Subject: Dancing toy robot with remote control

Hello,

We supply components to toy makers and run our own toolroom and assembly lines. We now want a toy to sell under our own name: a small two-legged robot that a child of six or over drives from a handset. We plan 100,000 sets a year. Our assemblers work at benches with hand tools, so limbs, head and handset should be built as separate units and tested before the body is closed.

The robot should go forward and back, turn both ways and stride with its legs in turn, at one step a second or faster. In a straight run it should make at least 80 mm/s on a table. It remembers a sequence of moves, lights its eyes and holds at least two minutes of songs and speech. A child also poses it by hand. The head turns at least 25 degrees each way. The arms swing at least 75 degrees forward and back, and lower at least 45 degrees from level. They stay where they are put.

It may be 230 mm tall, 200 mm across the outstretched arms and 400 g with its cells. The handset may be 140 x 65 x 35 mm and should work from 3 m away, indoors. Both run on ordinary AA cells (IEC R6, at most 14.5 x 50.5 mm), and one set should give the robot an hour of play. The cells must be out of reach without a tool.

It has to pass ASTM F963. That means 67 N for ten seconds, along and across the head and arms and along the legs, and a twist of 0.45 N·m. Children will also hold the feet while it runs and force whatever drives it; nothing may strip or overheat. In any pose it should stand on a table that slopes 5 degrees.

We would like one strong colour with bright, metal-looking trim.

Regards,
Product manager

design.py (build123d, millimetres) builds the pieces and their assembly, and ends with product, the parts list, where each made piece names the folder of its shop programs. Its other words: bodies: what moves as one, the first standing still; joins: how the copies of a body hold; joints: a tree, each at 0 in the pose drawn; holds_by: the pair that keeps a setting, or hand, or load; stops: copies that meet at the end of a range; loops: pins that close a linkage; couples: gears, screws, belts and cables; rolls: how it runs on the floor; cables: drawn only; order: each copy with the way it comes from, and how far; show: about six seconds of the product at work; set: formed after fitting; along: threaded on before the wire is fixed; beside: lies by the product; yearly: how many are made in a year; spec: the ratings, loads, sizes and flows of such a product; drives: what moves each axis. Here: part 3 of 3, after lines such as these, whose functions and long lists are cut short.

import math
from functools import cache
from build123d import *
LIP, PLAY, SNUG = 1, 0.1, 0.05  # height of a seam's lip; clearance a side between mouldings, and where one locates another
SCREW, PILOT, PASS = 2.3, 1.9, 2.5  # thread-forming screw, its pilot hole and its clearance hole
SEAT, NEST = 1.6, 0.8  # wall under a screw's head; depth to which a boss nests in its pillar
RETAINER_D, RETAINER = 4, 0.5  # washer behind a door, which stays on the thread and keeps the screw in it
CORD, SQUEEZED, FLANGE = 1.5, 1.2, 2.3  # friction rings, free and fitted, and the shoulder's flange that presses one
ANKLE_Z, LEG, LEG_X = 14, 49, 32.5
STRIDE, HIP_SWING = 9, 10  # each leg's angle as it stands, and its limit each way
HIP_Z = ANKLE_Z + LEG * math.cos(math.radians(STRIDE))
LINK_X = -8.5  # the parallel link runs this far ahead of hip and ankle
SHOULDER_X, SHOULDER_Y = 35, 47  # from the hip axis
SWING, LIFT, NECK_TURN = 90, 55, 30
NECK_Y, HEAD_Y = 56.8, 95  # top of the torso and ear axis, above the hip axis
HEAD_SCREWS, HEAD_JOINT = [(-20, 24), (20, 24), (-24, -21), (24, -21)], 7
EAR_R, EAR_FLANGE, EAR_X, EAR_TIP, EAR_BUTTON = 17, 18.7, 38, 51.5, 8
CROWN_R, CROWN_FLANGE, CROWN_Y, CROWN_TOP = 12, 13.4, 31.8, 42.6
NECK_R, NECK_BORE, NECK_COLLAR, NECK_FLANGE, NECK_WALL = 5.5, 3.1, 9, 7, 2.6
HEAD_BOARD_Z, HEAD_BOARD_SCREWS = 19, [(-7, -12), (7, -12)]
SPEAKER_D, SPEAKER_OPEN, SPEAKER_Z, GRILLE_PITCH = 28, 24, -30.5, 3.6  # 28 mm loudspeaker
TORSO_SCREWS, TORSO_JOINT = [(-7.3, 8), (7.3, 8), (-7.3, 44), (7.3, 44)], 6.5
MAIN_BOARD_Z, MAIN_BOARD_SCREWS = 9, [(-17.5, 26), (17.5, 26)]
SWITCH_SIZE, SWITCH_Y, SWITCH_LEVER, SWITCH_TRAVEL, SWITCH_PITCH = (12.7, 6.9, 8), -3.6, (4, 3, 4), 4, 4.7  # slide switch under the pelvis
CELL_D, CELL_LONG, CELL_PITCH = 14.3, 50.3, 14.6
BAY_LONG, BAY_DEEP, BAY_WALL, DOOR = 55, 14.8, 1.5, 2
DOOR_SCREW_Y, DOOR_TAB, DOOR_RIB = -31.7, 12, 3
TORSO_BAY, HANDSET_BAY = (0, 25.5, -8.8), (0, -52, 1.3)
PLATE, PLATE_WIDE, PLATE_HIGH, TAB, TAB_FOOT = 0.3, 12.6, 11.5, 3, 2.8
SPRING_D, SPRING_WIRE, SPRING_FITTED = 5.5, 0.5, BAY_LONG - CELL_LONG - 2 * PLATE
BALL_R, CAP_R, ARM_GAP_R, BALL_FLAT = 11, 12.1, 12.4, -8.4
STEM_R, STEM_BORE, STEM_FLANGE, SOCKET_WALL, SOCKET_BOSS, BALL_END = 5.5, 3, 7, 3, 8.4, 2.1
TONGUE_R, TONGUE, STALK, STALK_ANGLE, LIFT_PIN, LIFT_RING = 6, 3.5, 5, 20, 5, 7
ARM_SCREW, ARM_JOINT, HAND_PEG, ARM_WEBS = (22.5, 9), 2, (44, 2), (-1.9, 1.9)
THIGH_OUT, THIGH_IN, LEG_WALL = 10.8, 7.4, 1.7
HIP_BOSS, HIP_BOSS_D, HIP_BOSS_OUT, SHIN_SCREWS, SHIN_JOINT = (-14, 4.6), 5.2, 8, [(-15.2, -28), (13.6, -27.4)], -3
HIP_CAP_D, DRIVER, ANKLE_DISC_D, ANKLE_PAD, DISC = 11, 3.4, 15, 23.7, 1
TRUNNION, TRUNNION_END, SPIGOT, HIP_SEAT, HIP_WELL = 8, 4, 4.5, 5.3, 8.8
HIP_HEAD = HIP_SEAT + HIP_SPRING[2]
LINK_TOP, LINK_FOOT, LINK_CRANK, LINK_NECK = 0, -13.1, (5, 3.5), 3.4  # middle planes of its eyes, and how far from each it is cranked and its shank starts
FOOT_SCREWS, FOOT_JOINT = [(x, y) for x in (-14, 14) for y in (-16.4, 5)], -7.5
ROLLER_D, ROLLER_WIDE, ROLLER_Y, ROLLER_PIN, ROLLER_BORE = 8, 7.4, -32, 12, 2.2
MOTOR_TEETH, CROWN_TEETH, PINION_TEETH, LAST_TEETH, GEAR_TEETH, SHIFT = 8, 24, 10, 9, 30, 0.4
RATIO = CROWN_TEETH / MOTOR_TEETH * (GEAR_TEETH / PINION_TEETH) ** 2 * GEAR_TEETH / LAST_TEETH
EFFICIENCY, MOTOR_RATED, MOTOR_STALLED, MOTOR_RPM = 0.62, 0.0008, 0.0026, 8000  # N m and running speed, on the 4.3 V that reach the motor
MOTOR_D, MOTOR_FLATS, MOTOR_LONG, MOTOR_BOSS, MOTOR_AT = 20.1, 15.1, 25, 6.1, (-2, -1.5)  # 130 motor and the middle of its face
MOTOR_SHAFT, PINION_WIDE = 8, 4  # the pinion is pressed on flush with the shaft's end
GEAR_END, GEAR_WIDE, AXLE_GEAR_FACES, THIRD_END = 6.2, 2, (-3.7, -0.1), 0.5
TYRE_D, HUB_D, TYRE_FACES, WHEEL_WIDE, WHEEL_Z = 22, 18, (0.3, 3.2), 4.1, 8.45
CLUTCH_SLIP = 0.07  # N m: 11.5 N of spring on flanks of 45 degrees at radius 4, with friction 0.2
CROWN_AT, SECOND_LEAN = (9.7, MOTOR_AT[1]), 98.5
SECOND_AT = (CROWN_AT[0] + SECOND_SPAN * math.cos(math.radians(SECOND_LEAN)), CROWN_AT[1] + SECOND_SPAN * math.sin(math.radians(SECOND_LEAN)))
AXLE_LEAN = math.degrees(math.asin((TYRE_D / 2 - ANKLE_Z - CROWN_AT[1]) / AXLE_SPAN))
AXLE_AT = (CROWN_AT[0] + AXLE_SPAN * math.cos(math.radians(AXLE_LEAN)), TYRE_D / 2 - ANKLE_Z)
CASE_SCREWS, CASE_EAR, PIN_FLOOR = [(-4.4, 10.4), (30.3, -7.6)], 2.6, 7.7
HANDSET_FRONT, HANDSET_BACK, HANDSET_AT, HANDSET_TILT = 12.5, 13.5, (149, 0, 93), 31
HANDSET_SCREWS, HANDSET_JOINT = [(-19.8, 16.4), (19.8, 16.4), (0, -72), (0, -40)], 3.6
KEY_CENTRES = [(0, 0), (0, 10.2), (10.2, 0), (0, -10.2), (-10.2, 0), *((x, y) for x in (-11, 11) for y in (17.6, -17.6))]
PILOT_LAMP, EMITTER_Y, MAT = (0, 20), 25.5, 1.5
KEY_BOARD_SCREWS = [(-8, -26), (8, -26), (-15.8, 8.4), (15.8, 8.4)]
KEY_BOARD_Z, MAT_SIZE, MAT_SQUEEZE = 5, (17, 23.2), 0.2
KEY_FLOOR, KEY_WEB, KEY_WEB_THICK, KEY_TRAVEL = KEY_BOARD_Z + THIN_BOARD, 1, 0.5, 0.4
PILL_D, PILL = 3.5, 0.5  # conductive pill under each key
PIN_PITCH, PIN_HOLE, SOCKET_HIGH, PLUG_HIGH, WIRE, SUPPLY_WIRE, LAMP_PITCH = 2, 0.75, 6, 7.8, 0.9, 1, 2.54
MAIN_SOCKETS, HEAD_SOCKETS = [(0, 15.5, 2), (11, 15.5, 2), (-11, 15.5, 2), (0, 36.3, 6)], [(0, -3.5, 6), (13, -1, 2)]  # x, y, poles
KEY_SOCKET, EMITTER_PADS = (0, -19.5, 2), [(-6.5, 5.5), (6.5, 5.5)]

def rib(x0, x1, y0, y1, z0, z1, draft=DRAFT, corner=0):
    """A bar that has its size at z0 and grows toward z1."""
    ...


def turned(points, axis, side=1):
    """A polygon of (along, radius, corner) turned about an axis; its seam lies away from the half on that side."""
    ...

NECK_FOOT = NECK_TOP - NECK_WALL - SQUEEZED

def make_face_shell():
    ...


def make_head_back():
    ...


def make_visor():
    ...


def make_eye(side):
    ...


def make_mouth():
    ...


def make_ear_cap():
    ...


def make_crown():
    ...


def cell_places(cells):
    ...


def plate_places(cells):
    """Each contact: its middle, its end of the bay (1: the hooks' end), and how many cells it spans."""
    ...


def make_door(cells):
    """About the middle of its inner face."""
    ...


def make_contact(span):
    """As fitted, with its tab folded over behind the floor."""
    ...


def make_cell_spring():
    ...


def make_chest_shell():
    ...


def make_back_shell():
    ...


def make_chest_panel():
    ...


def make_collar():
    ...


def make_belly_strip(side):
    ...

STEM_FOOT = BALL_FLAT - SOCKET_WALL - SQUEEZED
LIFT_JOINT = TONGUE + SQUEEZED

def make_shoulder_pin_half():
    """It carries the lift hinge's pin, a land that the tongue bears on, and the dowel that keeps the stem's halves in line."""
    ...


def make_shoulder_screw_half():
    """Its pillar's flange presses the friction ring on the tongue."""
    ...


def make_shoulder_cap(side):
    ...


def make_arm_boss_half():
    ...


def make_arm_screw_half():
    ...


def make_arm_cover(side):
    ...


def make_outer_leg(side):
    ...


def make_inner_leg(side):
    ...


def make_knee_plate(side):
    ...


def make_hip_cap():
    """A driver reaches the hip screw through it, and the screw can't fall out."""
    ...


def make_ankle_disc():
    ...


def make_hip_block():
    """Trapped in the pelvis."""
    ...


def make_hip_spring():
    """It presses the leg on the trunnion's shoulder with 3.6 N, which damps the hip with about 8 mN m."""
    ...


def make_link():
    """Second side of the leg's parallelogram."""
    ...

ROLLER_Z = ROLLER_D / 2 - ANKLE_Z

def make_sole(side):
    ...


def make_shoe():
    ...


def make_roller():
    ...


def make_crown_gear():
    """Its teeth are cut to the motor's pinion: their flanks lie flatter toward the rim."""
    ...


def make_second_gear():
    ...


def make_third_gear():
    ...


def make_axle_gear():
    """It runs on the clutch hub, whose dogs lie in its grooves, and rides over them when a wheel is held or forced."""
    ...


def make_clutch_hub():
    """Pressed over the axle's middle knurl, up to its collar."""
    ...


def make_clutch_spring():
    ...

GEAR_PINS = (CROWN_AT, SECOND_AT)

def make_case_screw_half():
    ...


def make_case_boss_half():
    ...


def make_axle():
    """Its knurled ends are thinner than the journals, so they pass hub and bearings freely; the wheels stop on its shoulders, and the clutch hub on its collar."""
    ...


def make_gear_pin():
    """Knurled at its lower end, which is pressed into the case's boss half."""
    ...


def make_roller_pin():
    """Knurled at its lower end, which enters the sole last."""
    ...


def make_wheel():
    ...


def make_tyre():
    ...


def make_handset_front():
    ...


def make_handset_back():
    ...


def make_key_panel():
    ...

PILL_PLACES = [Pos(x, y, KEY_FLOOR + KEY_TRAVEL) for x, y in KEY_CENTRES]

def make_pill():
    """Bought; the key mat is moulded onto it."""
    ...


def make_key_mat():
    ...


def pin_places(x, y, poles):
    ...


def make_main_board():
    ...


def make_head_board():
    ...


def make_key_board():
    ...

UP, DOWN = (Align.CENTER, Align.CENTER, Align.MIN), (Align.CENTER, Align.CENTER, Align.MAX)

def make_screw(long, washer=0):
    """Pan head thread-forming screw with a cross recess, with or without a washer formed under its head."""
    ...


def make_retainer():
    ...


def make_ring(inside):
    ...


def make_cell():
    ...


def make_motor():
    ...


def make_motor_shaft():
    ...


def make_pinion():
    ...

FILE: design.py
def make_speaker():
    with BuildPart() as speaker:
        add(turned([(-1.1, 0), (-2, 4.9), (-0.6, 10), (-0.6, SPEAKER_OPEN / 2), (0, SPEAKER_OPEN / 2), (0, SPEAKER_D / 2), (-1.1, SPEAKER_D / 2), (-1.1, 11.7), (-3.1, 11.4), (-3.1, 6.75), (-5, 6.75, 0.5), (-5, 0)], Axis.Z))
        with Locations((0, -9, -3.1)):
            Box(5, 3.6, 0.6, align=DOWN)  # solder pads
    return speaker.part


def make_switch():
    with BuildPart() as switch:
        Box(*SWITCH_SIZE, align=UP)
        with Locations((0, 0, SWITCH_SIZE[2])):
            Box(SWITCH_LEVER[0] + SWITCH_TRAVEL + 0.02, SWITCH_LEVER[1] + 0.2, 2, mode=Mode.SUBTRACT)
        with GridLocations(SWITCH_PITCH, 0, 3, 1):
            Box(1.2, 0.4, 3.2, align=DOWN)
    return switch.part


def make_switch_lever():
    with BuildPart() as lever:
        with Locations((-SWITCH_TRAVEL / 2, 0, SWITCH_SIZE[2] - 0.95)):
            Box(*SWITCH_LEVER[:2], SWITCH_LEVER[2] + 0.95, align=UP)
    return lever.part


def make_lamp(d, high):
    """Leaded diode, its flange on z = 0."""
    with BuildPart() as lamp:
        add(turned([(0, 0), (0, d / 2 + 0.4), (1, d / 2 + 0.4), (1, d / 2), (high, d / 2, d / 2 - 0.15), (high, 0)], Axis.Z))
        with GridLocations(LAMP_PITCH, 0, 2, 1):
            Box(0.5, 0.5, 4, align=DOWN)
    return lamp.part


def plug_body(poles, play):
    wide = poles * PIN_PITCH + 0.9 + play
    return rib(-wide / 2, wide / 2, -1.7 - play / 2, 1.7 + play / 2, 1.5, PLUG_HIGH, 0) + rib(-0.5, 0.5, 1, 2.3, 1.5, PLUG_HIGH, 0)  # the rib keys it


def make_socket(poles):
    with BuildPart() as socket:
        Box(poles * PIN_PITCH + 1.9, 4.5, SOCKET_HIGH, align=UP)
        add(plug_body(poles, 0), mode=Mode.SUBTRACT)
        with Locations(*pin_places(0, 0, poles)):
            Cylinder(0.35, 3.4, align=DOWN)
    return socket.part


def make_plug(poles):
    with BuildPart() as plug:
        add(plug_body(poles, 0.02))
    return plug.part


# Places

SIDES = (1, -1)  # left, right
OVER_X, OVER_Y = Rot(180, 0, 0), Rot(0, 180, 0)
BODY = Pos(0, 0, HIP_Z) * Plane.XZ.location
HEAD = BODY * Pos(0, HEAD_Y, 0)
HELD = Pos(*HANDSET_AT) * Plane.XZ.location * Rot(0, 0, HANDSET_TILT)
BAYS = {3: BODY * Pos(*TORSO_BAY), 2: HELD * Pos(*HANDSET_BAY)}
ALONG_X, ALONG_Y = Rot(0, 90, 0), Rot(-90, 0, 0)
MOTOR = Pos(*MOTOR_AT) * ALONG_X
SWITCH = BODY * Pos(0, SWITCH_Y, 0) * Rot(90, 0, 0)
outward = lambda side: Location() if side > 0 else OVER_Y
arm_at = lambda side: BODY * Pos(side * SHOULDER_X, SHOULDER_Y, 0) * outward(side)
hip_at = lambda side: Pos(side * LEG_X, 0, HIP_Z) * Plane.YZ.location
leg_at = lambda side: hip_at(side) * Rot(0, 0, side * STRIDE)
foot_at = lambda side: Pos(side * LEG_X, side * LEG * math.sin(math.radians(STRIDE)), ANKLE_Z)
case_at = lambda side: foot_at(side) * Plane.YZ.location
from_behind = lambda places, z: [Pos(x, y, z) * OVER_X for x, y in places]


def meshed(turn, driver, count, toward):
    """The angle at which a gear meshes with a pinion that stands at turn."""
    return toward + 180 + 180 / count - (turn - toward) * driver / count


SECOND_TURN = meshed(0, PINION_TEETH, GEAR_TEETH, SECOND_LEAN)
THIRD_TURN = meshed(SECOND_TURN, PINION_TEETH, GEAR_TEETH, SECOND_LEAN + 180)
AXLE_TURN = meshed(THIRD_TURN, LAST_TEETH, GEAR_TEETH, AXLE_LEAN)


def contact_places(span):
    return [BAYS[cells] * Pos(x, end * BAY_LONG / 2, 0) * Rot(0, 0, 90 + 90 * end) * ALONG_Y for cells in BAYS for x, end, spans in plate_places(cells) if spans == span]


def cell_ends():
    """Where each cell's spring stands on its contact; the cells lie head to tail."""
    return [BAYS[cells] * Pos(x, 0, -CELL_PITCH / 2) * Rot(0, 0, 180 * (k % 2)) * Pos(0, PLATE - BAY_LONG / 2, 0) * ALONG_Y for cells in BAYS for k, x in enumerate(cell_places(cells))]


def socket_places(poles):
    return [at * Pos(x, y, z) * OVER_X for at, sockets, z in ((BODY, MAIN_SOCKETS, MAIN_BOARD_Z), (HEAD, HEAD_SOCKETS, HEAD_BOARD_Z), (HELD, [KEY_SOCKET], KEY_BOARD_Z)) for x, y, count in sockets if count == poles]


if __name__ == "__main__":
    screw, ear_cap, wheel, tyre, cell, spring = make_screw(8), make_ear_cap(), make_wheel(), make_tyre(), make_cell(), make_cell_spring()
    copies = lambda piece, places: [place * piece for place in places]
    arms, cases = [arm_at(s) for s in SIDES], [case_at(s) for s in SIDES]
    axles = [at * Pos(*AXLE_AT) * Rot(0, 0, AXLE_TURN) for at in cases]
    wheels = [at * Pos(*AXLE_AT) * outward(s) * Pos(0, 0, WHEEL_Z) for at in cases for s in SIDES]
    assembly = Compound(children=[
        BODY * make_chest_shell(),  # Chest shell
        BODY * make_back_shell(),  # Back shell
        BODY * make_chest_panel(),  # Chest panel
        BODY * make_collar(),  # Collar
        BODY * make_belly_strip(1),  # Left belly strip
        BODY * make_belly_strip(-1),  # Right belly strip
        BAYS[3] * Pos(0, 0, -BAY_DEEP) * make_door(3),  # Battery door
        BODY * Pos(0, 0, MAIN_BOARD_Z) * make_main_board(),  # Main board
        SWITCH * make_switch(),  # Switch
        SWITCH * make_switch_lever(),  # Switch lever
        *copies(screw, [BODY * at for at in from_behind(TORSO_SCREWS, TORSO_JOINT - SEAT)]),  # Torso screw
        *copies(screw, [BODY * at for at in from_behind(MAIN_BOARD_SCREWS, MAIN_BOARD_Z)] + [HEAD * at for at in from_behind(HEAD_BOARD_SCREWS, HEAD_BOARD_Z)]),  # Board screw
        *copies(screw, [at * Pos(0, DOOR_SCREW_Y, -BAY_DEEP - DOOR) * OVER_X for at in BAYS.values()]),  # Door screw
        *copies(make_retainer(), [at * Pos(0, DOOR_SCREW_Y, -BAY_DEEP) for at in BAYS.values()]),  # Door washer
        *copies(make_contact(1), contact_places(1)),  # End contact
        *copies(make_contact(2), contact_places(2)),  # Bridge contact
        *copies(spring, cell_ends()),  # Cell spring
        *copies(cell, [at * Pos(0, 0, SPRING_FITTED) for at in cell_ends()]),  # Cell
        *copies(make_socket(2), socket_places(2)),  # Two-pole socket
        *copies(make_plug(2), socket_places(2)),  # Two-pole plug
        *copies(make_socket(6), socket_places(6)),  # Six-pole socket
        *copies(make_plug(6), socket_places(6)),  # Six-pole plug
        HEAD * make_face_shell(),  # Face shell
        HEAD * make_head_back(),  # Head back
        HEAD * make_visor(),  # Visor
        HEAD * make_eye(1),  # Left eye lens
        HEAD * make_eye(-1),  # Right eye lens
        HEAD * make_mouth(),  # Mouth lens
        *copies(ear_cap, [HEAD * outward(s) * Pos(EAR_X, 0, 0) * ALONG_X for s in SIDES]),  # Ear cap
        HEAD * Pos(0, CROWN_Y, 0) * ALONG_Y * make_crown(),  # Crown
        HEAD * Pos(0, 0, HEAD_BOARD_Z) * make_head_board(),  # Head board
        HEAD * Pos(0, 0, SPEAKER_Z) * OVER_Y * make_speaker(),  # Speaker
        *copies(screw, [HEAD * at for at in from_behind(HEAD_SCREWS, HEAD_JOINT - SEAT)]),  # Head screw
        HEAD * Pos(0, NECK_FOOT + SQUEEZED / 2, 0) * ALONG_Y * make_ring(2 * NECK_R),  # Neck ring

        *copies(make_shoulder_pin_half(), arms),  # Shoulder pin half
        *copies(make_shoulder_screw_half(), arms),  # Shoulder screw half
        *copies(make_shoulder_cap(-1), arms),  # Pin side cap
        *copies(make_shoulder_cap(1), arms),  # Screw side cap
        *copies(screw, [at * Pos(0, 0, LIFT_JOINT + SEAT) for at in arms]),  # Shoulder screw
        *copies(make_ring(2 * STEM_R), [at * Pos(STEM_FOOT + SQUEEZED / 2, 0, 0) * ALONG_X for at in arms]),  # Swing ring
        *copies(make_ring(LIFT_RING), [at * Pos(0, 0, TONGUE + SQUEEZED / 2) for at in arms]),  # Lift ring
        *copies(make_arm_boss_half(), arms),  # Arm boss half
        *copies(make_arm_screw_half(), arms),  # Arm screw half
        *copies(make_arm_cover(-1), arms),  # Boss side cover
        *copies(make_arm_cover(1), arms),  # Screw side cover
        *copies(screw, [at * Pos(*ARM_SCREW, ARM_JOINT + SEAT) for at in arms]),  # Arm screw
        *copies(make_hip_block(), [hip_at(1), hip_at(-1) * OVER_X]),  # Hip block
        *copies(make_hip_spring(), [hip_at(s) * outward(s) * Pos(0, 0, HIP_SEAT) for s in SIDES]),  # Hip spring
        *copies(make_screw(8, 8), [hip_at(s) * outward(s) * Pos(0, 0, HIP_HEAD) for s in SIDES]),  # Hip screw
        leg_at(1) * make_outer_leg(1),  # Left outer leg
        leg_at(1) * make_inner_leg(1),  # Left inner leg
        leg_at(1) * make_knee_plate(1),  # Left knee plate
        leg_at(-1) * make_outer_leg(-1),  # Right outer leg
        leg_at(-1) * make_inner_leg(-1),  # Right inner leg
        leg_at(-1) * make_knee_plate(-1),  # Right knee plate
        *copies(make_hip_cap(), [leg_at(s) * outward(s) * Pos(0, 0, THIGH_OUT + 0.2) for s in SIDES]),  # Hip cap
        *copies(make_ankle_disc(), [leg_at(s) * outward(s) * Pos(0, -LEG, ANKLE_PAD) for s in SIDES]),  # Ankle disc
        *copies(make_screw(14), [leg_at(s) * Pos(*HIP_BOSS, s * HIP_BOSS_OUT) * outward(s) for s in SIDES]),  # Thigh screw
        *copies(screw, [leg_at(s) * Pos(x, y, s * (SHIN_JOINT - SEAT)) * outward(-s) for s in SIDES for x, y in SHIN_SCREWS]),  # Shin screw
        *copies(make_link(), [hip_at(s) * Pos(LINK_X, 0, 0) * Rot(0, 0, s * STRIDE) * outward(s) for s in SIDES]),  # Parallel link
        foot_at(1) * make_sole(1),  # Left sole
        foot_at(-1) * make_sole(-1),  # Right sole
        *copies(make_shoe(), [foot_at(s) for s in SIDES]),  # Shoe
        *copies(screw, [foot_at(s) * at for s in SIDES for at in from_behind(FOOT_SCREWS, FOOT_JOINT - SEAT)]),  # Foot screw
        *copies(make_roller(), [at * Pos(ROLLER_Y, ROLLER_Z, 0) for at in cases]),  # Toe roller
        *copies(make_roller_pin(), [case_at(s) * Pos(ROLLER_Y, ROLLER_Z, 0) * Rot(90 - 90 * s, 0, 0) for s in SIDES]),  # Roller pin
        *copies(make_case_boss_half(), cases),  # Case boss half
        *copies(make_case_screw_half(), cases),  # Case screw half
        *copies(screw, [at * Pos(x, y, CASE_EAR) for at in cases for x, y in CASE_SCREWS]),  # Case screw
        *copies(make_gear_pin(), [at * Pos(x, y, -PLAY / 2) for at in cases for x, y in GEAR_PINS]),  # Gear pin
        *copies(make_motor(), [at * MOTOR for at in cases]),  # Motor
        *copies(make_motor_shaft(), [at * MOTOR for at in cases]),  # Motor shaft
        *copies(make_pinion(), [at * MOTOR * Pos(0, 0, MOTOR_SHAFT - PINION_WIDE) * Rot(0, 0, 180 / MOTOR_TEETH) for at in cases]),  # Motor pinion
        *copies(make_crown_gear(), [at * Pos(*CROWN_AT) for at in cases]),  # Crown gear
        *copies(make_second_gear(), [at * Pos(*SECOND_AT) * Rot(0, 0, SECOND_TURN) for at in cases]),  # Second gear
        *copies(make_third_gear(), [at * Pos(*CROWN_AT) * Rot(0, 0, THIRD_TURN) for at in cases]),  # Third gear
        *copies(make_axle_gear(), axles),  # Axle gear
        *copies(make_clutch_hub(), axles),  # Clutch hub
        *copies(make_clutch_spring(), [at * Pos(0, 0, AXLE_GEAR_FACES[1]) for at in axles]),  # Clutch spring
        *copies(make_axle(), axles),  # Axle
        *copies(wheel, wheels),  # Wheel
        *copies(tyre, wheels),  # Tyre
        HELD * make_handset_front(),  # Handset front
        HELD * make_handset_back(),  # Handset back
        HELD * make_key_panel(),  # Key panel
        HELD * make_key_mat(),  # Key mat
        *copies(make_pill(), [HELD * at for at in PILL_PLACES]),  # Key pill
        HELD * Pos(0, 0, KEY_BOARD_Z) * make_key_board(),  # Key board
        HELD * Pos(*PILOT_LAMP, KEY_FLOOR + 2.2) * make_lamp(3, 5.2),  # Pilot lamp
        HELD * Pos(0, EMITTER_Y, 0) * ALONG_Y * make_lamp(5, 8.6),  # Emitter
        BAYS[2] * Pos(0, 0, -BAY_DEEP) * make_door(2),  # Handset door
        *copies(make_screw(6), [HELD * at for at in from_behind(KEY_BOARD_SCREWS, KEY_BOARD_Z)]),  # Key board screw
        *copies(screw, [HELD * at for at in from_behind(HANDSET_SCREWS, HANDSET_JOINT - SEAT)]),  # Handset screw
    ])


# The product

YELLOW, BLACK, SMOKED = "#f7c200 plastic", "black plastic", "#14170e plastic"
POM = "acetal (POM)"
X, Y, Z = [1, 0, 0], [0, 1, 0], [0, 0, 1]
NAMES = {1: "left", -1: "right"}
spot = lambda place, *point: [round(v, 3) for v in (place * Pos(*point)).position]
way = lambda place, *vector: [round(a - b, 3) for a, b in zip(spot(place, *vector), spot(place, 0, 0, 0))]
minus = lambda vector, by=-1: [by * v for v in vector]
made = lambda material, finish, *names: {name: {"folder": name.lower().replace(" ", "_"), "material": material, "finish": finish} for name in names}
named = lambda name, *numbers: [f"{name}-{n}" for n in numbers]
ones = lambda *names: [f"{name}-1" for name in names]


def of(side, *names, each=1):
    """One side's copies: the left side has the first ones, and a mirrored piece is named for its side."""
    first = 1 if side > 0 else 1 + each
    return [copy for name in names for copy in ([f"{NAMES[side].title()} {name}-1"] if name.islower() else named(name, *range(first, first + each)))]


def pair(side, a, b):
    return [*of(side, a), *of(side, b)]


def limb_bodies(side):
    bodies = {
        "shoulder": of(side, "Shoulder pin half", "Shoulder screw half", "Pin side cap", "Screw side cap", "Shoulder screw", "Swing ring", "Lift ring"),
        "arm": of(side, "Arm boss half", "Arm screw half", "Boss side cover", "Screw side cover", "Arm screw"),
        "leg": of(side, "outer leg", "inner leg", "knee plate", "Hip cap", "Ankle disc", "Thigh screw") + of(side, "Shin screw", each=2),
        "link": of(side, "Parallel link"),
        "foot": of(side, "sole", "Shoe", "Roller pin", "Case boss half", "Case screw half", "Motor") + of(side, "Case screw", "Gear pin", each=2) + of(side, "Foot screw", each=4),
        "roller": of(side, "Toe roller"),
        "rotor": of(side, "Motor shaft", "Motor pinion"),
        "crown gear": of(side, "Crown gear"),
        "second gear": of(side, "Second gear"),
        "third gear": of(side, "Third gear"),
        "axle": of(side, "Axle", "Axle gear", "Clutch hub", "Clutch spring") + of(side, "Wheel", "Tyre", each=2),
    }
    return {f"{NAMES[side]} {name}": copies for name, copies in bodies.items()}


def limb_joints(side):
    n, case = NAMES[side], case_at(side)
    hinge = lambda name, on, moves, at, axis, **more: {"name": f"{n} {name}", "type": "hinge", "on": on if on == "torso" else f"{n} {on}", "moves": f"{n} {moves}", "at": at, "axis": axis, **more}
    stride = [-HIP_SWING - side * STRIDE, HIP_SWING - side * STRIDE]
    return [
        hinge("swing", "torso", "shoulder", spot(arm_at(side), BALL_FLAT - 1, 0, 0), X, range=[-SWING, SWING], holds_by=[*of(side, "Swing ring"), "Chest shell-1"]),
        hinge("lift", "shoulder", "arm", spot(arm_at(side), 0, 0, 0), minus(Y, -side), range=[-LIFT, 0], holds_by=pair(side, "Lift ring", "Arm screw half")),
        hinge("hip", "torso", "leg", spot(hip_at(side), 0, 0, 0), X, range=stride, holds_by=pair(side, "Hip spring", "outer leg")),
        hinge("ankle", "leg", "foot", spot(case, 0, 0, 0), X, range=minus(stride[::-1])),
        hinge("link", "torso", "link", spot(hip_at(side), LINK_X, 0, side * LINK_TOP), X, range=stride),
        hinge("roller", "foot", "roller", spot(case, ROLLER_Y, ROLLER_Z, 0), X),
        hinge("axle", "foot", "axle", spot(case, *AXLE_AT, 0), X),
        hinge("third gear", "foot", "third gear", spot(case, *CROWN_AT, -3), X),
        hinge("second gear", "foot", "second gear", spot(case, *SECOND_AT, 0), X),
        hinge("crown gear", "foot", "crown gear", spot(case, *CROWN_AT, 3), X),
        hinge("rotor", "foot", "rotor", spot(case, *MOTOR_AT, 0), Y),
    ]


def gear_train(side):
    stages = [("third gear", "axle", -GEAR_TEETH / LAST_TEETH, "Third gear", "Axle gear"), ("second gear", "third gear", -GEAR_TEETH / PINION_TEETH, "Second gear", "Third gear"),
              ("crown gear", "second gear", -GEAR_TEETH / PINION_TEETH, "Crown gear", "Second gear"), ("rotor", "crown gear", CROWN_TEETH / MOTOR_TEETH, "Motor pinion", "Crown gear")]
    return [{"follows": f"{NAMES[side]} {follows}", "drive": f"{NAMES[side]} {drive}", "ratio": ratio, "between": pair(side, a, b)} for follows, drive, ratio, a, b in stages]


def limb_stops(side):
    n = NAMES[side]
    return [{"joint": f"{n} swing", "at": -SWING, "between": [*of(side, "Shoulder screw half" if side > 0 else "Shoulder pin half"), "Chest shell-1"]},
            {"joint": f"{n} swing", "at": SWING, "between": [*of(side, "Shoulder pin half" if side > 0 else "Shoulder screw half"), "Back shell-1"]},
            *({"joint": f"{n} lift", "at": at, "between": pair(side, "Arm boss half", "Shoulder pin half")} for at in (-LIFT, 0)),
            *({"joint": f"{n} hip", "at": at - side * STRIDE, "between": pair(side, "inner leg", "Hip block")} for at in (-HIP_SWING, HIP_SWING))]


def limb_joins(side):
    glued = [("Pin side cap", "Shoulder pin half"), ("Screw side cap", "Shoulder screw half"), ("Boss side cover", "Arm boss half"), ("Screw side cover", "Arm screw half"),
             ("Shoulder screw half", "Shoulder pin half"), ("Arm screw half", "Arm boss half"), ("knee plate", "outer leg"), ("Hip cap", "outer leg"), ("Ankle disc", "outer leg")]
    pressed = [pair(side, a, b) for a, b in (("Motor pinion", "Motor shaft"), ("Clutch hub", "Axle"), ("Roller pin", "sole"))]
    pressed += [[pin, *of(side, "Case boss half")] for pin in of(side, "Gear pin", each=2)]
    pressed += [[wheel, other] for wheel, tyre in zip(of(side, "Wheel", each=2), of(side, "Tyre", each=2)) for other in (tyre, *of(side, "Axle"))]
    return [[*pair(side, a, b), "glue"] for a, b in glued] + [[*two, "press"] for two in pressed] + [[*of(side, "belly strip"), "Chest shell-1", "glue"], [*of(side, "eye lens"), "Visor-1", "glue"]]


def put(copies, come=None, travel=20, **more):
    copies = [copies] if isinstance(copies, str) else copies
    return {"put": copies, **({"from": come, "travel": travel} if come else {}), **more}


def limb_order(side):
    n, out, inward, front = NAMES[side], minus(X, side), minus(X, -side), minus(Y, -side)
    wheels = list(zip(("left wheel", "right wheel"), of(side, "Wheel", each=2), of(side, "Tyre", each=2), (X, minus(X))))
    group = lambda name, *steps: {"group": f"{n} {name}", "steps": list(steps)}
    part = lambda name: f"@{n} {name}"
    shoe_path = [[0, 0, 2], [0, -side, 2], [0, -4 * side - 1.5, 25], [0, -4.3 * side, 27]]  # down over the link, which leans with the leg
    return [
        group("motor", put(of(side, "Motor", "Motor shaft")), put(of(side, "Motor pinion"), Y)),
        group("axle", put(of(side, "Axle")), *(put(copy, minus(X), 30) for copy in of(side, "Clutch spring", "Axle gear", "Clutch hub"))),
        *(group(f"foot's {name}", put(wheel), put(tyre, minus(come))) for name, wheel, tyre, come in wheels),
        group("gearbox", put(of(side, "Case boss half")), put(of(side, "Gear pin", each=2), X), put(of(side, "Third gear"), X), put(part("axle"), X, 30), put(part("motor"), X, 30),
              put(of(side, "Crown gear"), X), put(of(side, "Second gear"), X), put(of(side, "Case screw half"), X), put(of(side, "Case screw", each=2), X),
              *(put(part(f"foot's {name}"), come) for name, _, _, come in wheels), put(of(side, "Parallel link"), inward)),
        group("foot", put(of(side, "sole")), put(of(side, "Toe roller"), Z), put(of(side, "Roller pin"), inward, 30), put(part("gearbox"), Z, 40), put(of(side, "Shoe"), path=shoe_path), put(of(side, "Foot screw", each=4), minus(Z))),
        group("leg", put(of(side, "inner leg")), put(part("foot"), out, 50), put(of(side, "Hip block"), inward, 30), put(of(side, "outer leg"), out, 40), put(of(side, "Shin screw", each=2), inward, 30),
              put(of(side, "Thigh screw"), out), put(of(side, "Hip spring"), out), put(of(side, "Hip screw"), out), put(of(side, "Hip cap", "knee plate", "Ankle disc"), out)),
        group("arm", put(of(side, "Arm boss half")), put(of(side, "Arm screw half"), front), put(of(side, "Arm screw"), front), put(of(side, "Shoulder pin half"), minus(front)), put(of(side, "Lift ring"), front),
              put(of(side, "Shoulder screw half"), front), put(of(side, "Shoulder screw"), front),
              *(put(copy, front) for copy in of(side, "Screw side cap", "Screw side cover")), *(put(copy, minus(front)) for copy in of(side, "Pin side cap", "Boss side cover")),
              put(of(side, "Swing ring"), inward)),
    ]


SPRUNG = dict(zip(("Bridge contact-2", "Bridge contact-1", "End contact-2", "End contact-3", "Bridge contact-3"), named("Cell spring", 1, 2, 3, 4, 5)))
TORSO_CONTACTS, HANDSET_CONTACTS = named("End contact", 1, 2) + named("Bridge contact", 1, 2), [*named("End contact", 3, 4), "Bridge contact-3"]


def spring_order():
    """Each spring is soldered to its contact away from the plastic."""
    return [{"group": contact.lower(), "steps": [put(contact), put(spring, way(at, 0, 0, 1))]} for (contact, spring), at in zip(SPRUNG.items(), cell_ends())]


def bay_order(contacts):
    return [put(f"@{contact.lower()}" if contact in SPRUNG else contact, Y) for contact in contacts]


PILLS = named("Key pill", *range(1, len(KEY_CENTRES) + 1))
HANDSET_COPIES = [*ones("Handset front", "Handset back", "Key panel", "Key mat", "Key board", "Pilot lamp", "Emitter", "Handset door"), *named("Key board screw", 1, 2, 3, 4), *named("Handset screw", 1, 2, 3, 4),
                  "Door screw-2", "Door washer-2", *HANDSET_CONTACTS, *named("Cell spring", 4, 5), *named("Cell", 4, 5), *PILLS, "Two-pole socket-5", "Two-pole plug-5"]
door_path = lambda cells: [way(BAYS[cells], 0, -1.8, 0), [0, 15, 0]]
BEND = 3.2  # a wire's least radius, in its diameters


def lead(colour, *course, d=WIRE):
    """A wire through corners (body, place, x, y, z), bent round each."""
    bodies, spots = [corner[0] for corner in course], [Vector(spot(*corner[1:])) for corner in course]
    ways = [(b - a).normalized() for a, b in zip(spots, spots[1:])]
    through = [(bodies[0], spots[0], ways[0])]
    for body, at, come, go in zip(bodies[1:], spots[1:], ways, ways[1:]):
        run = max(BEND * d * math.tan(math.radians(come.get_angle(go)) / 2), 0.8)
        through += [(body, at - come * run, come), (body, at + go * run, go)]
    through.append((bodies[-1], spots[-1], ways[-1]))
    return {"d": d, "finish": f"{colour} plastic", "through": [[body, *([round(v, 2) for v in vector] for vector in vectors)] for body, *vectors in through]}


on = lambda body, place, *points: [(body, place, *point) for point in points]
MAIN_PLUG, HEAD_PLUG, TAB_Z, PAD_Z = MAIN_BOARD_Z - PLUG_HIGH, HEAD_BOARD_Z - PLUG_HIGH, BAY_WALL + PLATE + SUPPLY_WIRE / 2, KEY_BOARD_Z - WIRE / 2


def supply_leads():
    """Contacts and switch are wired on the back shell. Its two leads end in one plug, and are looped long enough for it to lie beside the chest.
    The switch joins its middle lug to the lug on the lever's side: the robot is on with the lever toward its left."""
    (plus, y), (ground, _) = pin_places(*MAIN_SOCKETS[0])
    top, bottom, tab, lug = TORSO_BAY[1] + BAY_LONG / 2 - 2, TORSO_BAY[1] - BAY_LONG / 2 + 1, TORSO_BAY[2] + TAB_Z, SWITCH_Y + 3.2
    loop = lambda pin, z: [(pin, 22.5, z), (23 * pin, 22.5, z), (23 * pin, 30.5, -3.5), (pin, 30.5, -2.4), (pin, y, -2.4), (pin, y, MAIN_PLUG)]
    return [lead("red", *on("torso", BODY, (-CELL_PITCH, top, tab), (-CELL_PITCH, 21, tab), (-2.4, 20, tab), (-2.4, 6.5, tab), (0, 3.2, 0), (0, lug, 0)), d=SUPPLY_WIRE),
            lead("red", *on("torso", BODY, (SWITCH_PITCH, lug, 0), (SWITCH_PITCH, 1.4, 0), (plus, 7, 0), (plus, 11.5, -5), *loop(plus, -5)), d=SUPPLY_WIRE),
            lead("black", *on("torso", BODY, (CELL_PITCH, bottom, tab), (CELL_PITCH, 2.4, tab), (ground + 1, 2.4, tab), *loop(ground, tab)), d=SUPPLY_WIRE)]


def motor_leads(side):
    """Through the hip block's slot, down the leg, and over the motor to its terminals."""
    n, leads = NAMES[side], []
    x, y, _ = MAIN_SOCKETS[1]
    for k, colour in ((1, "orange"), (-1, "blue")):
        pin, row, slot = side * (x + k), k * 0.5, 3.3
        leads.append(lead(colour, *on("torso", BODY, (pin, y, MAIN_PLUG), (pin, y, -slot), (side * (15 + k * 0.6), 9 + row, -slot), (side * (15 + k * 0.6), row, -slot), (side * (LEG_X - 2.5), row, -slot)),
                          *on(f"{n} leg", leg_at(side), (9.8 + row, -1 + row, side * -2), (8 + row, -12, side * (2 + k)), (-6, -27, side * (2 + k))),
                          *on(f"{n} foot", foot_at(side), (side * 3 * k, -8.4, 14), (side * 3 * k, -8.4, 8.1), (side * 3 * k, -17, 8.1), (side * 3 * k, -22, 6.9), (side * 4.5 * k, -29.3, 6.9), (side * 6.6 * k, -29, MOTOR_AT[1] + 1))))
    return leads


def head_leads():
    """Six wires rise side by side through the neck, with a bow of slack; two go on to the speaker."""
    neck = [lead(colour, *on("torso", BODY, (x, y, MAIN_PLUG), (x, y, -3), (x * 0.48, 43, -3), (x * 0.48, 48, 0)), *on("head", HEAD, (x * 0.48, -30, 0), (x * 0.7, -17, -8), (x, top, -1), (x, top, HEAD_PLUG)))
            for colour, (x, y), (_, top) in zip(("red", "black", "green", "white", "blue", "yellow"), pin_places(*MAIN_SOCKETS[3]), pin_places(*HEAD_SOCKETS[0]))]
    return neck + [lead(colour, *on("head", HEAD, (x, y, HEAD_PLUG), (x, y, -8), (pad_x, -9, -20), (pad_x, -9, SPEAKER_Z + 3.7))) for colour, (x, y), pad_x in zip(("red", "yellow"), pin_places(*HEAD_SOCKETS[1]), (-1.5, 1.5))]


def handset_leads():
    """The cells' leads end in a plug, and are looped long enough for the back to lie beside the front."""
    bottom, tab = HANDSET_BAY[1] - BAY_LONG / 2 + 2, HANDSET_BAY[2] + TAB_Z
    cells = [lead(colour, *on("torso", HELD, (at, bottom, tab), (at, -62, tab), (13 * pin, -40, tab), (13 * pin, -19, tab), (13 * pin, -12, -6.5), (13 * pin, 0, -6.5), (pin, 0, -6.5), (pin, y, -6.5), (pin, y, KEY_BOARD_Z - PLUG_HIGH)))
             for colour, at, (pin, y) in zip(("black", "red"), cell_places(2), pin_places(*KEY_SOCKET))]
    return cells + [lead(colour, *on("torso", HELD, (leg, EMITTER_Y - 4, 0), (leg, 18.5, 0), (x, 10, PAD_Z), (x, y, PAD_Z))) for colour, leg, (x, y) in zip(("black", "red"), (-1.27, 1.27), EMITTER_PADS)]


STEP = 2 * LEG * math.sin(math.radians(STRIDE))


def walked(count):
    return {"move": {"roll": round(count * STEP, 1), **{f"{NAMES[s]} hip": -2 * s * STRIDE * (count % 2) for s in SIDES}}, "seconds": 0.7}


product = {
    "name": "Dancing infrared toy robot with handset",
    "yearly": 100000,
    "pieces": {
        **made("ABS", YELLOW, "Chest shell", "Back shell", "Battery door", "Face shell", "Head back", "Pin side cap", "Screw side cap", "Boss side cover", "Screw side cover", "Left outer leg", "Left inner leg",
               "Right outer leg", "Right inner leg", "Hip cap", "Shoe", "Handset front", "Handset back", "Handset door"),
        # "chrome" is vacuum metallising under a clear lacquer
        **made("ABS", "chrome", "Collar", "Left belly strip", "Right belly strip", "Shoulder pin half", "Shoulder screw half", "Arm boss half", "Arm screw half", "Left knee plate", "Right knee plate", "Ankle disc",
               "Left sole", "Right sole"),
        **made("ABS", BLACK, "Ear cap", "Crown"),
        **made("ABS", "#4db8f0 plastic", "Mouth lens"),
        **made("ABS", "#d9dbdd paint", "Key panel"),
        **made("ABS", "white plastic", "Wheel"),
        **made("PC", SMOKED, "Visor", "Chest panel"),
        **made("PC", "white plastic", "Left eye lens", "Right eye lens"),
        **made(POM, BLACK, "Hip block", "Case boss half", "Case screw half"),
        **made("PA6-GF30", BLACK, "Parallel link"),
        **made("PA6", "white plastic", "Clutch hub"),
        **made(POM, "white plastic", "Toe roller", "Crown gear", "Second gear", "Third gear", "Axle gear"),
        **made("TPE", "black rubber", "Tyre"),
        **made("silicone", "#3c4150 rubber", "Key mat"),
        **made("cold-heading steel C10C", "nickel", "Axle", "Gear pin", "Roller pin"),
        **{name: {**piece, "set": True} for name, piece in made("steel DC01", "nickel", "End contact", "Bridge contact").items()},
        **made("spring steel", "nickel", "Cell spring", "Hip spring", "Clutch spring"),
        **made("FR4", "green", "Main board", "Head board", "Key board"),
        **{name: {"bought": "TAPPING 2.3x8"} for name in ("Torso screw", "Board screw", "Door screw", "Head screw", "Shoulder screw", "Arm screw", "Shin screw", "Foot screw", "Case screw", "Handset screw")},
        "Thigh screw": {"bought": "TAPPING 2.3x14"},
        "Key board screw": {"bought": "TAPPING 2.3x6"},
        "Door washer": {"bought": f"nylon retaining washer {PILOT} x {RETAINER_D} x {RETAINER}", "material": "PA6", "finish": "white plastic"},
        "Hip screw": {"bought": "washer-head tapping screw 2.3 x 8, washer 8", "material": "steel", "finish": "zinc steel", "threads": [{"male": True, "d": SCREW, "pitch": -1.035, "from": [0, 0, 0], "to": [0, 0, -8]}]},
        # Friction rings of 50 Shore A, greased with the seam's lead-ins, and squeezed by a fifth: the neck holds about 85 mN m, each shoulder's swing 80 and its lift 40.
        **{name: {"bought": f"ORING {d:g}x{CORD}", "material": "silicone"} for name, d in (("Neck ring", 2 * NECK_R), ("Swing ring", 2 * STEM_R), ("Lift ring", LIFT_RING))},
        "Key pill": {"bought": f"carbon contact pill {PILL_D} x {PILL}, conductive silicone, under 100 ohm", "material": "silicone", "finish": "black rubber", "grams": 0.006},
        "Cell": {"bought": "CELL AA", "grams": 23},
        "Motor": {"bought": "small brushed DC motor 130, 6 V, 12500 rpm, shaft 2 x 8", "material": "steel", "finish": "zinc steel", "grams": 16.6},
        "Motor shaft": {"bought": "small brushed DC motor 130, 6 V, 12500 rpm, shaft 2 x 8", "material": "steel", "finish": "steel", "grams": 0.27},
        "Motor pinion": {"bought": "motor pinion, 8 teeth, module 0.5, for a 2 mm shaft", "material": POM, "finish": "white plastic", "grams": 0.06},
        "Speaker": {"bought": "mylar cone speaker 28 mm, 8 ohm, 0.5 W", "material": "zinc steel", "finish": "zinc steel", "grams": 5.5},
        "Switch": {"bought": "slide switch SPDT, 12.7 x 6.9, 4 mm travel, lever 4, 3 A", "material": "zinc steel", "finish": "zinc steel", "grams": 1.5},
        "Switch lever": {"bought": "slide switch SPDT, 12.7 x 6.9, 4 mm travel, lever 4, 3 A", "material": POM, "finish": BLACK, "grams": 0.1},
        "Pilot lamp": {"bought": "LED 3", "finish": "dark grey plastic"},
        "Emitter": {"bought": "infrared LED 5 mm, 940 nm, 30 mW", "material": "epoxy", "finish": "clear", "grams": 0.3},
        **{f"{name}-pole {kind}": {"bought": f"JST PH {kind}, {poles} poles, 2 A", "material": "PA6", "finish": "white plastic", "grams": 0.06 * poles} for name, poles in (("Two", 2), ("Six", 6)) for kind in ("socket", "plug")},
    },
    "bodies": {
        "torso": ["Chest shell-1", "Back shell-1"],
        "switch lever": ["Switch lever-1"],
        "head": [*ones("Face shell", "Head back", "Visor", "Left eye lens", "Right eye lens", "Mouth lens", "Crown", "Head board", "Speaker", "Neck ring"), *named("Ear cap", 1, 2), *named("Head screw", 1, 2, 3, 4),
                 *named("Board screw", 3, 4), "Two-pole socket-4", "Two-pole plug-4", "Six-pole socket-2", "Six-pole plug-2"],
        **limb_bodies(1),
        **limb_bodies(-1),
    },
    "joins": [
        *([*ones(a, b), "glue"] for a, b in (("Chest panel", "Chest shell"), ("Collar", "Chest shell"), ("Visor", "Face shell"), ("Mouth lens", "Face shell"), ("Speaker", "Head back"), ("Switch", "Back shell"), ("Key panel", "Handset front"))),
        *limb_joins(1),
        *limb_joins(-1),
        *([f"{size}-pole socket-{k}", f"{board} board-1", "solder"] for size, k, board in (("Two", 1, "Main"), ("Two", 2, "Main"), ("Two", 3, "Main"), ("Two", 4, "Head"), ("Two", 5, "Key"), ("Six", 1, "Main"), ("Six", 2, "Head"))),
        *([f"{size}-pole plug-{k}", f"{size}-pole socket-{k}", "press"] for size, count in (("Two", 5), ("Six", 2)) for k in range(1, count + 1)),  # held by their own friction locks, and pulled out by hand
        ["Pilot lamp-1", "Key board-1", "solder"],
        *(["Key mat-1", pill, "overmould"] for pill in PILLS),
        *([contact, shell, "stake"] for contacts, shell in ((TORSO_CONTACTS, "Back shell-1"), (HANDSET_CONTACTS, "Handset back-1")) for contact in contacts),  # each tab is folded over
        *([spring, contact, "solder"] for contact, spring in SPRUNG.items()),
    ],
    "joints": [
        {"name": "neck", "type": "hinge", "on": "torso", "moves": "head", "at": spot(BODY, 0, NECK_Y - 1, 0), "axis": Z, "range": [-NECK_TURN, NECK_TURN], "holds_by": ["Neck ring-1", "Chest shell-1"]},
        {"name": "power", "type": "slide", "on": "torso", "moves": "switch lever", "at": spot(SWITCH, 0, 0, SWITCH_SIZE[2]), "axis": X, "range": [0, SWITCH_TRAVEL], "holds_by": ones("Switch lever", "Switch")},
        *limb_joints(1),
        *limb_joints(-1),
    ],
    "stops": [*({"joint": "neck", "at": at, "between": ones("Face shell", "Chest shell")} for at in (-NECK_TURN, NECK_TURN)), *limb_stops(1), *limb_stops(-1)],
    "loops": [{"between": [f"{NAMES[s]} link", f"{NAMES[s]} foot"], "at": spot(case_at(s), LINK_X, 0, s * LINK_FOOT), "axis": X} for s in SIDES],
    "couples": gear_train(1) + gear_train(-1),
    "drives": [{"joint": f"{NAMES[s]} axle", "by": of(s, "Motor", "Motor shaft"), "rated": round(MOTOR_RATED * RATIO * EFFICIENCY, 3), "peak": min(MOTOR_STALLED * RATIO * EFFICIENCY, CLUTCH_SLIP),
                "speed": round(6 * MOTOR_RPM / RATIO)} for s in SIDES],
    "rolls": {"along": minus(Y), "wheels": [*([f"{NAMES[s]} axle", of(s, "Tyre", each=2)[0]] for s in SIDES), *([f"{NAMES[s]} roller", *of(s, "Toe roller")] for s in SIDES)]},
    "beside": HANDSET_COPIES,
    # Robot rail: 3 AA cells, 4.5 V, 0.5 A running and 1.6 A as both motors start, through 26 AWG leads, the 3 A slide switch (which stops everything), a 1.5 A resettable fuse,
    # and two MOSFETs side by side that guard both boards against reversed cells.
    # Left and right motor (0.2 A running, 0.35 A with the clutch slipping, 0.7 A stalled): a bridge of four 4 A MOSFETs each, a resettable fuse that holds 0.25 A and trips at 0.5 A,
    # and an orange and a blue 28 AWG lead down each leg. The controller ramps each start and stop over 0.25 s. No brakes or encoders.
    # Neck loom: 4.5 V, ground, infrared receiver (controller input), eye lamps, mouth lamp and the voice chip's serial line (controller outputs). The chest lamp is on the main board.
    # The voice chip on the head board holds 170 s of songs, music and speech, and drives the speaker with 0.5 W, through a bridge and a series resistor.
    # Handset rail: 2 AA cells, 3 V, 0.08 A in pulses, through a plug, a 0.2 A resettable fuse and a MOSFET against reversed cells; nine keys on the encoder's inputs, the emitter on its transistor.
    # Each motor comes with its leads and plug: the plug passes the shoe's opening and the inner leg's keyhole, and the leads are laid into the hip block's slot as that goes in.
    # Soldered lead ends are relieved with hot glue, which is not in the order
    "cables": [*supply_leads(), *motor_leads(1), *motor_leads(-1), *head_leads(), *handset_leads()],
    "order": [
        *limb_order(1),
        *limb_order(-1),
        {"group": "head board", "steps": [put("Head board-1"), put(["Six-pole socket-2", "Two-pole socket-4"], Y), put(["Six-pole plug-2", "Two-pole plug-4"], Y)]},
        {"group": "head back", "steps": [put("Head back-1"), put("Speaker-1", minus(Y), 45)]},
        {"group": "head", "steps": [put("Face shell-1"), put(ones("Visor", "Mouth lens"), minus(Y)), put(ones("Left eye lens", "Right eye lens"), minus(Y)), put("@head board", Y, 40), put(named("Board screw", 3, 4), Y, 40),
                                    put([*named("Ear cap", 1, 2), "Crown-1"], Y, 30), put("@head back", Y, 30), put(named("Head screw", 1, 2, 3, 4), Y, 40), put("Neck ring-1", minus(Z))]},
        {"group": "main board", "steps": [put("Main board-1"), put(["Six-pole socket-1", *named("Two-pole socket", 1, 2, 3)], Y)]},
        *spring_order(),
        {"group": "back", "steps": [put("Back shell-1"), *bay_order(TORSO_CONTACTS), put(ones("Switch", "Switch lever"), minus(Y))]},
        put("Chest shell-1"),
        put(ones("Chest panel", "Collar", "Left belly strip", "Right belly strip"), minus(Y)),
        put("@main board", Y, 30),
        put(named("Board screw", 1, 2), Y, 30),
        *(put(f"@{name}", Y, 80) for name in ("left leg", "right leg", "left arm", "right arm", "head")),
        put(["Six-pole plug-1", *named("Two-pole plug", 1, 2, 3)], Y),
        put("@back", Y, 60),
        put(named("Torso screw", 1, 2, 3, 4), Y, 40),
        *(put(cell, Y, 25) for cell in named("Cell", 1, 2, 3)),
        put("Door washer-1", Y),
        put("Battery door-1", path=door_path(3)),
        put("Door screw-1", Y),
        {"group": "key board", "steps": [put("Key board-1"), put("Pilot lamp-1", minus(Y)), put("Two-pole socket-5", Y)]},
        {"group": "key mat", "steps": [put("Key mat-1"), put(PILLS, Y)]},
        {"group": "handset back", "steps": [put("Handset back-1"), *bay_order(HANDSET_CONTACTS)]},
        put("Handset front-1", X, 60),
        put("Key panel-1", minus(Y)),
        put("@key mat", Y),
        put("@key board", Y),
        put(named("Key board screw", 1, 2, 3, 4), Y),
        put(["Emitter-1", "Two-pole plug-5"], Y),
        put("@handset back", Y, 30),
        put(named("Handset screw", 1, 2, 3, 4), Y, 30),
        *(put(cell, Y, 25) for cell in named("Cell", 4, 5)),
        put("Door washer-2", Y),
        put("Handset door-1", path=door_path(2)),
        put("Door screw-2", Y),
    ],
    # Only the axles are driven. With the power off, a hand poses head and arms, and they stay so. Then the feet run in turn: one stands on its geared axle while the other rolls past it,
    # which swings both hips from stop to stop. That takes 0.36 N at the foot, and the standing foot holds 0.47 N before it pivots. With both hips at their stops, the same pull turns the robot.
    "show": [
        {"move": {"left lift": -LIFT, "right lift": -LIFT, "neck": NECK_TURN}, "seconds": 0.8},
        {"move": {"left lift": -20, "left swing": -SWING, "right swing": 45, "neck": -15}, "seconds": 0.8},
        {"move": {"power": SWITCH_TRAVEL}, "seconds": 0.3},
        {"light": True, "seconds": 0.3},
        *(walked(k) for k in (1, 2, 3, 4, 3, 2)),
    ],
    "spec": {
        "grams": 345,  # an estimate, for the robot with its cells and without the handset
        "volts": 4.5,  # the robot's cells; the handset has its own 3 V
        "size": [None, None, 200],
        # The tension test for toys of ASTM F963, along head, arm and leg and across the first two, which lasts ten seconds. In its torque test each joint slips to its stop, and the stops are sized for that 0.45 N m.
        "loads": [{"on": copy, "newtons": 67, "way": pull} for copy, pull in (("Face shell-1", Z), ("Face shell-1", Y), ("Arm boss half-1", X), ("Arm boss half-1", Y), ("Left sole-1", minus(Z)))],
    },
}
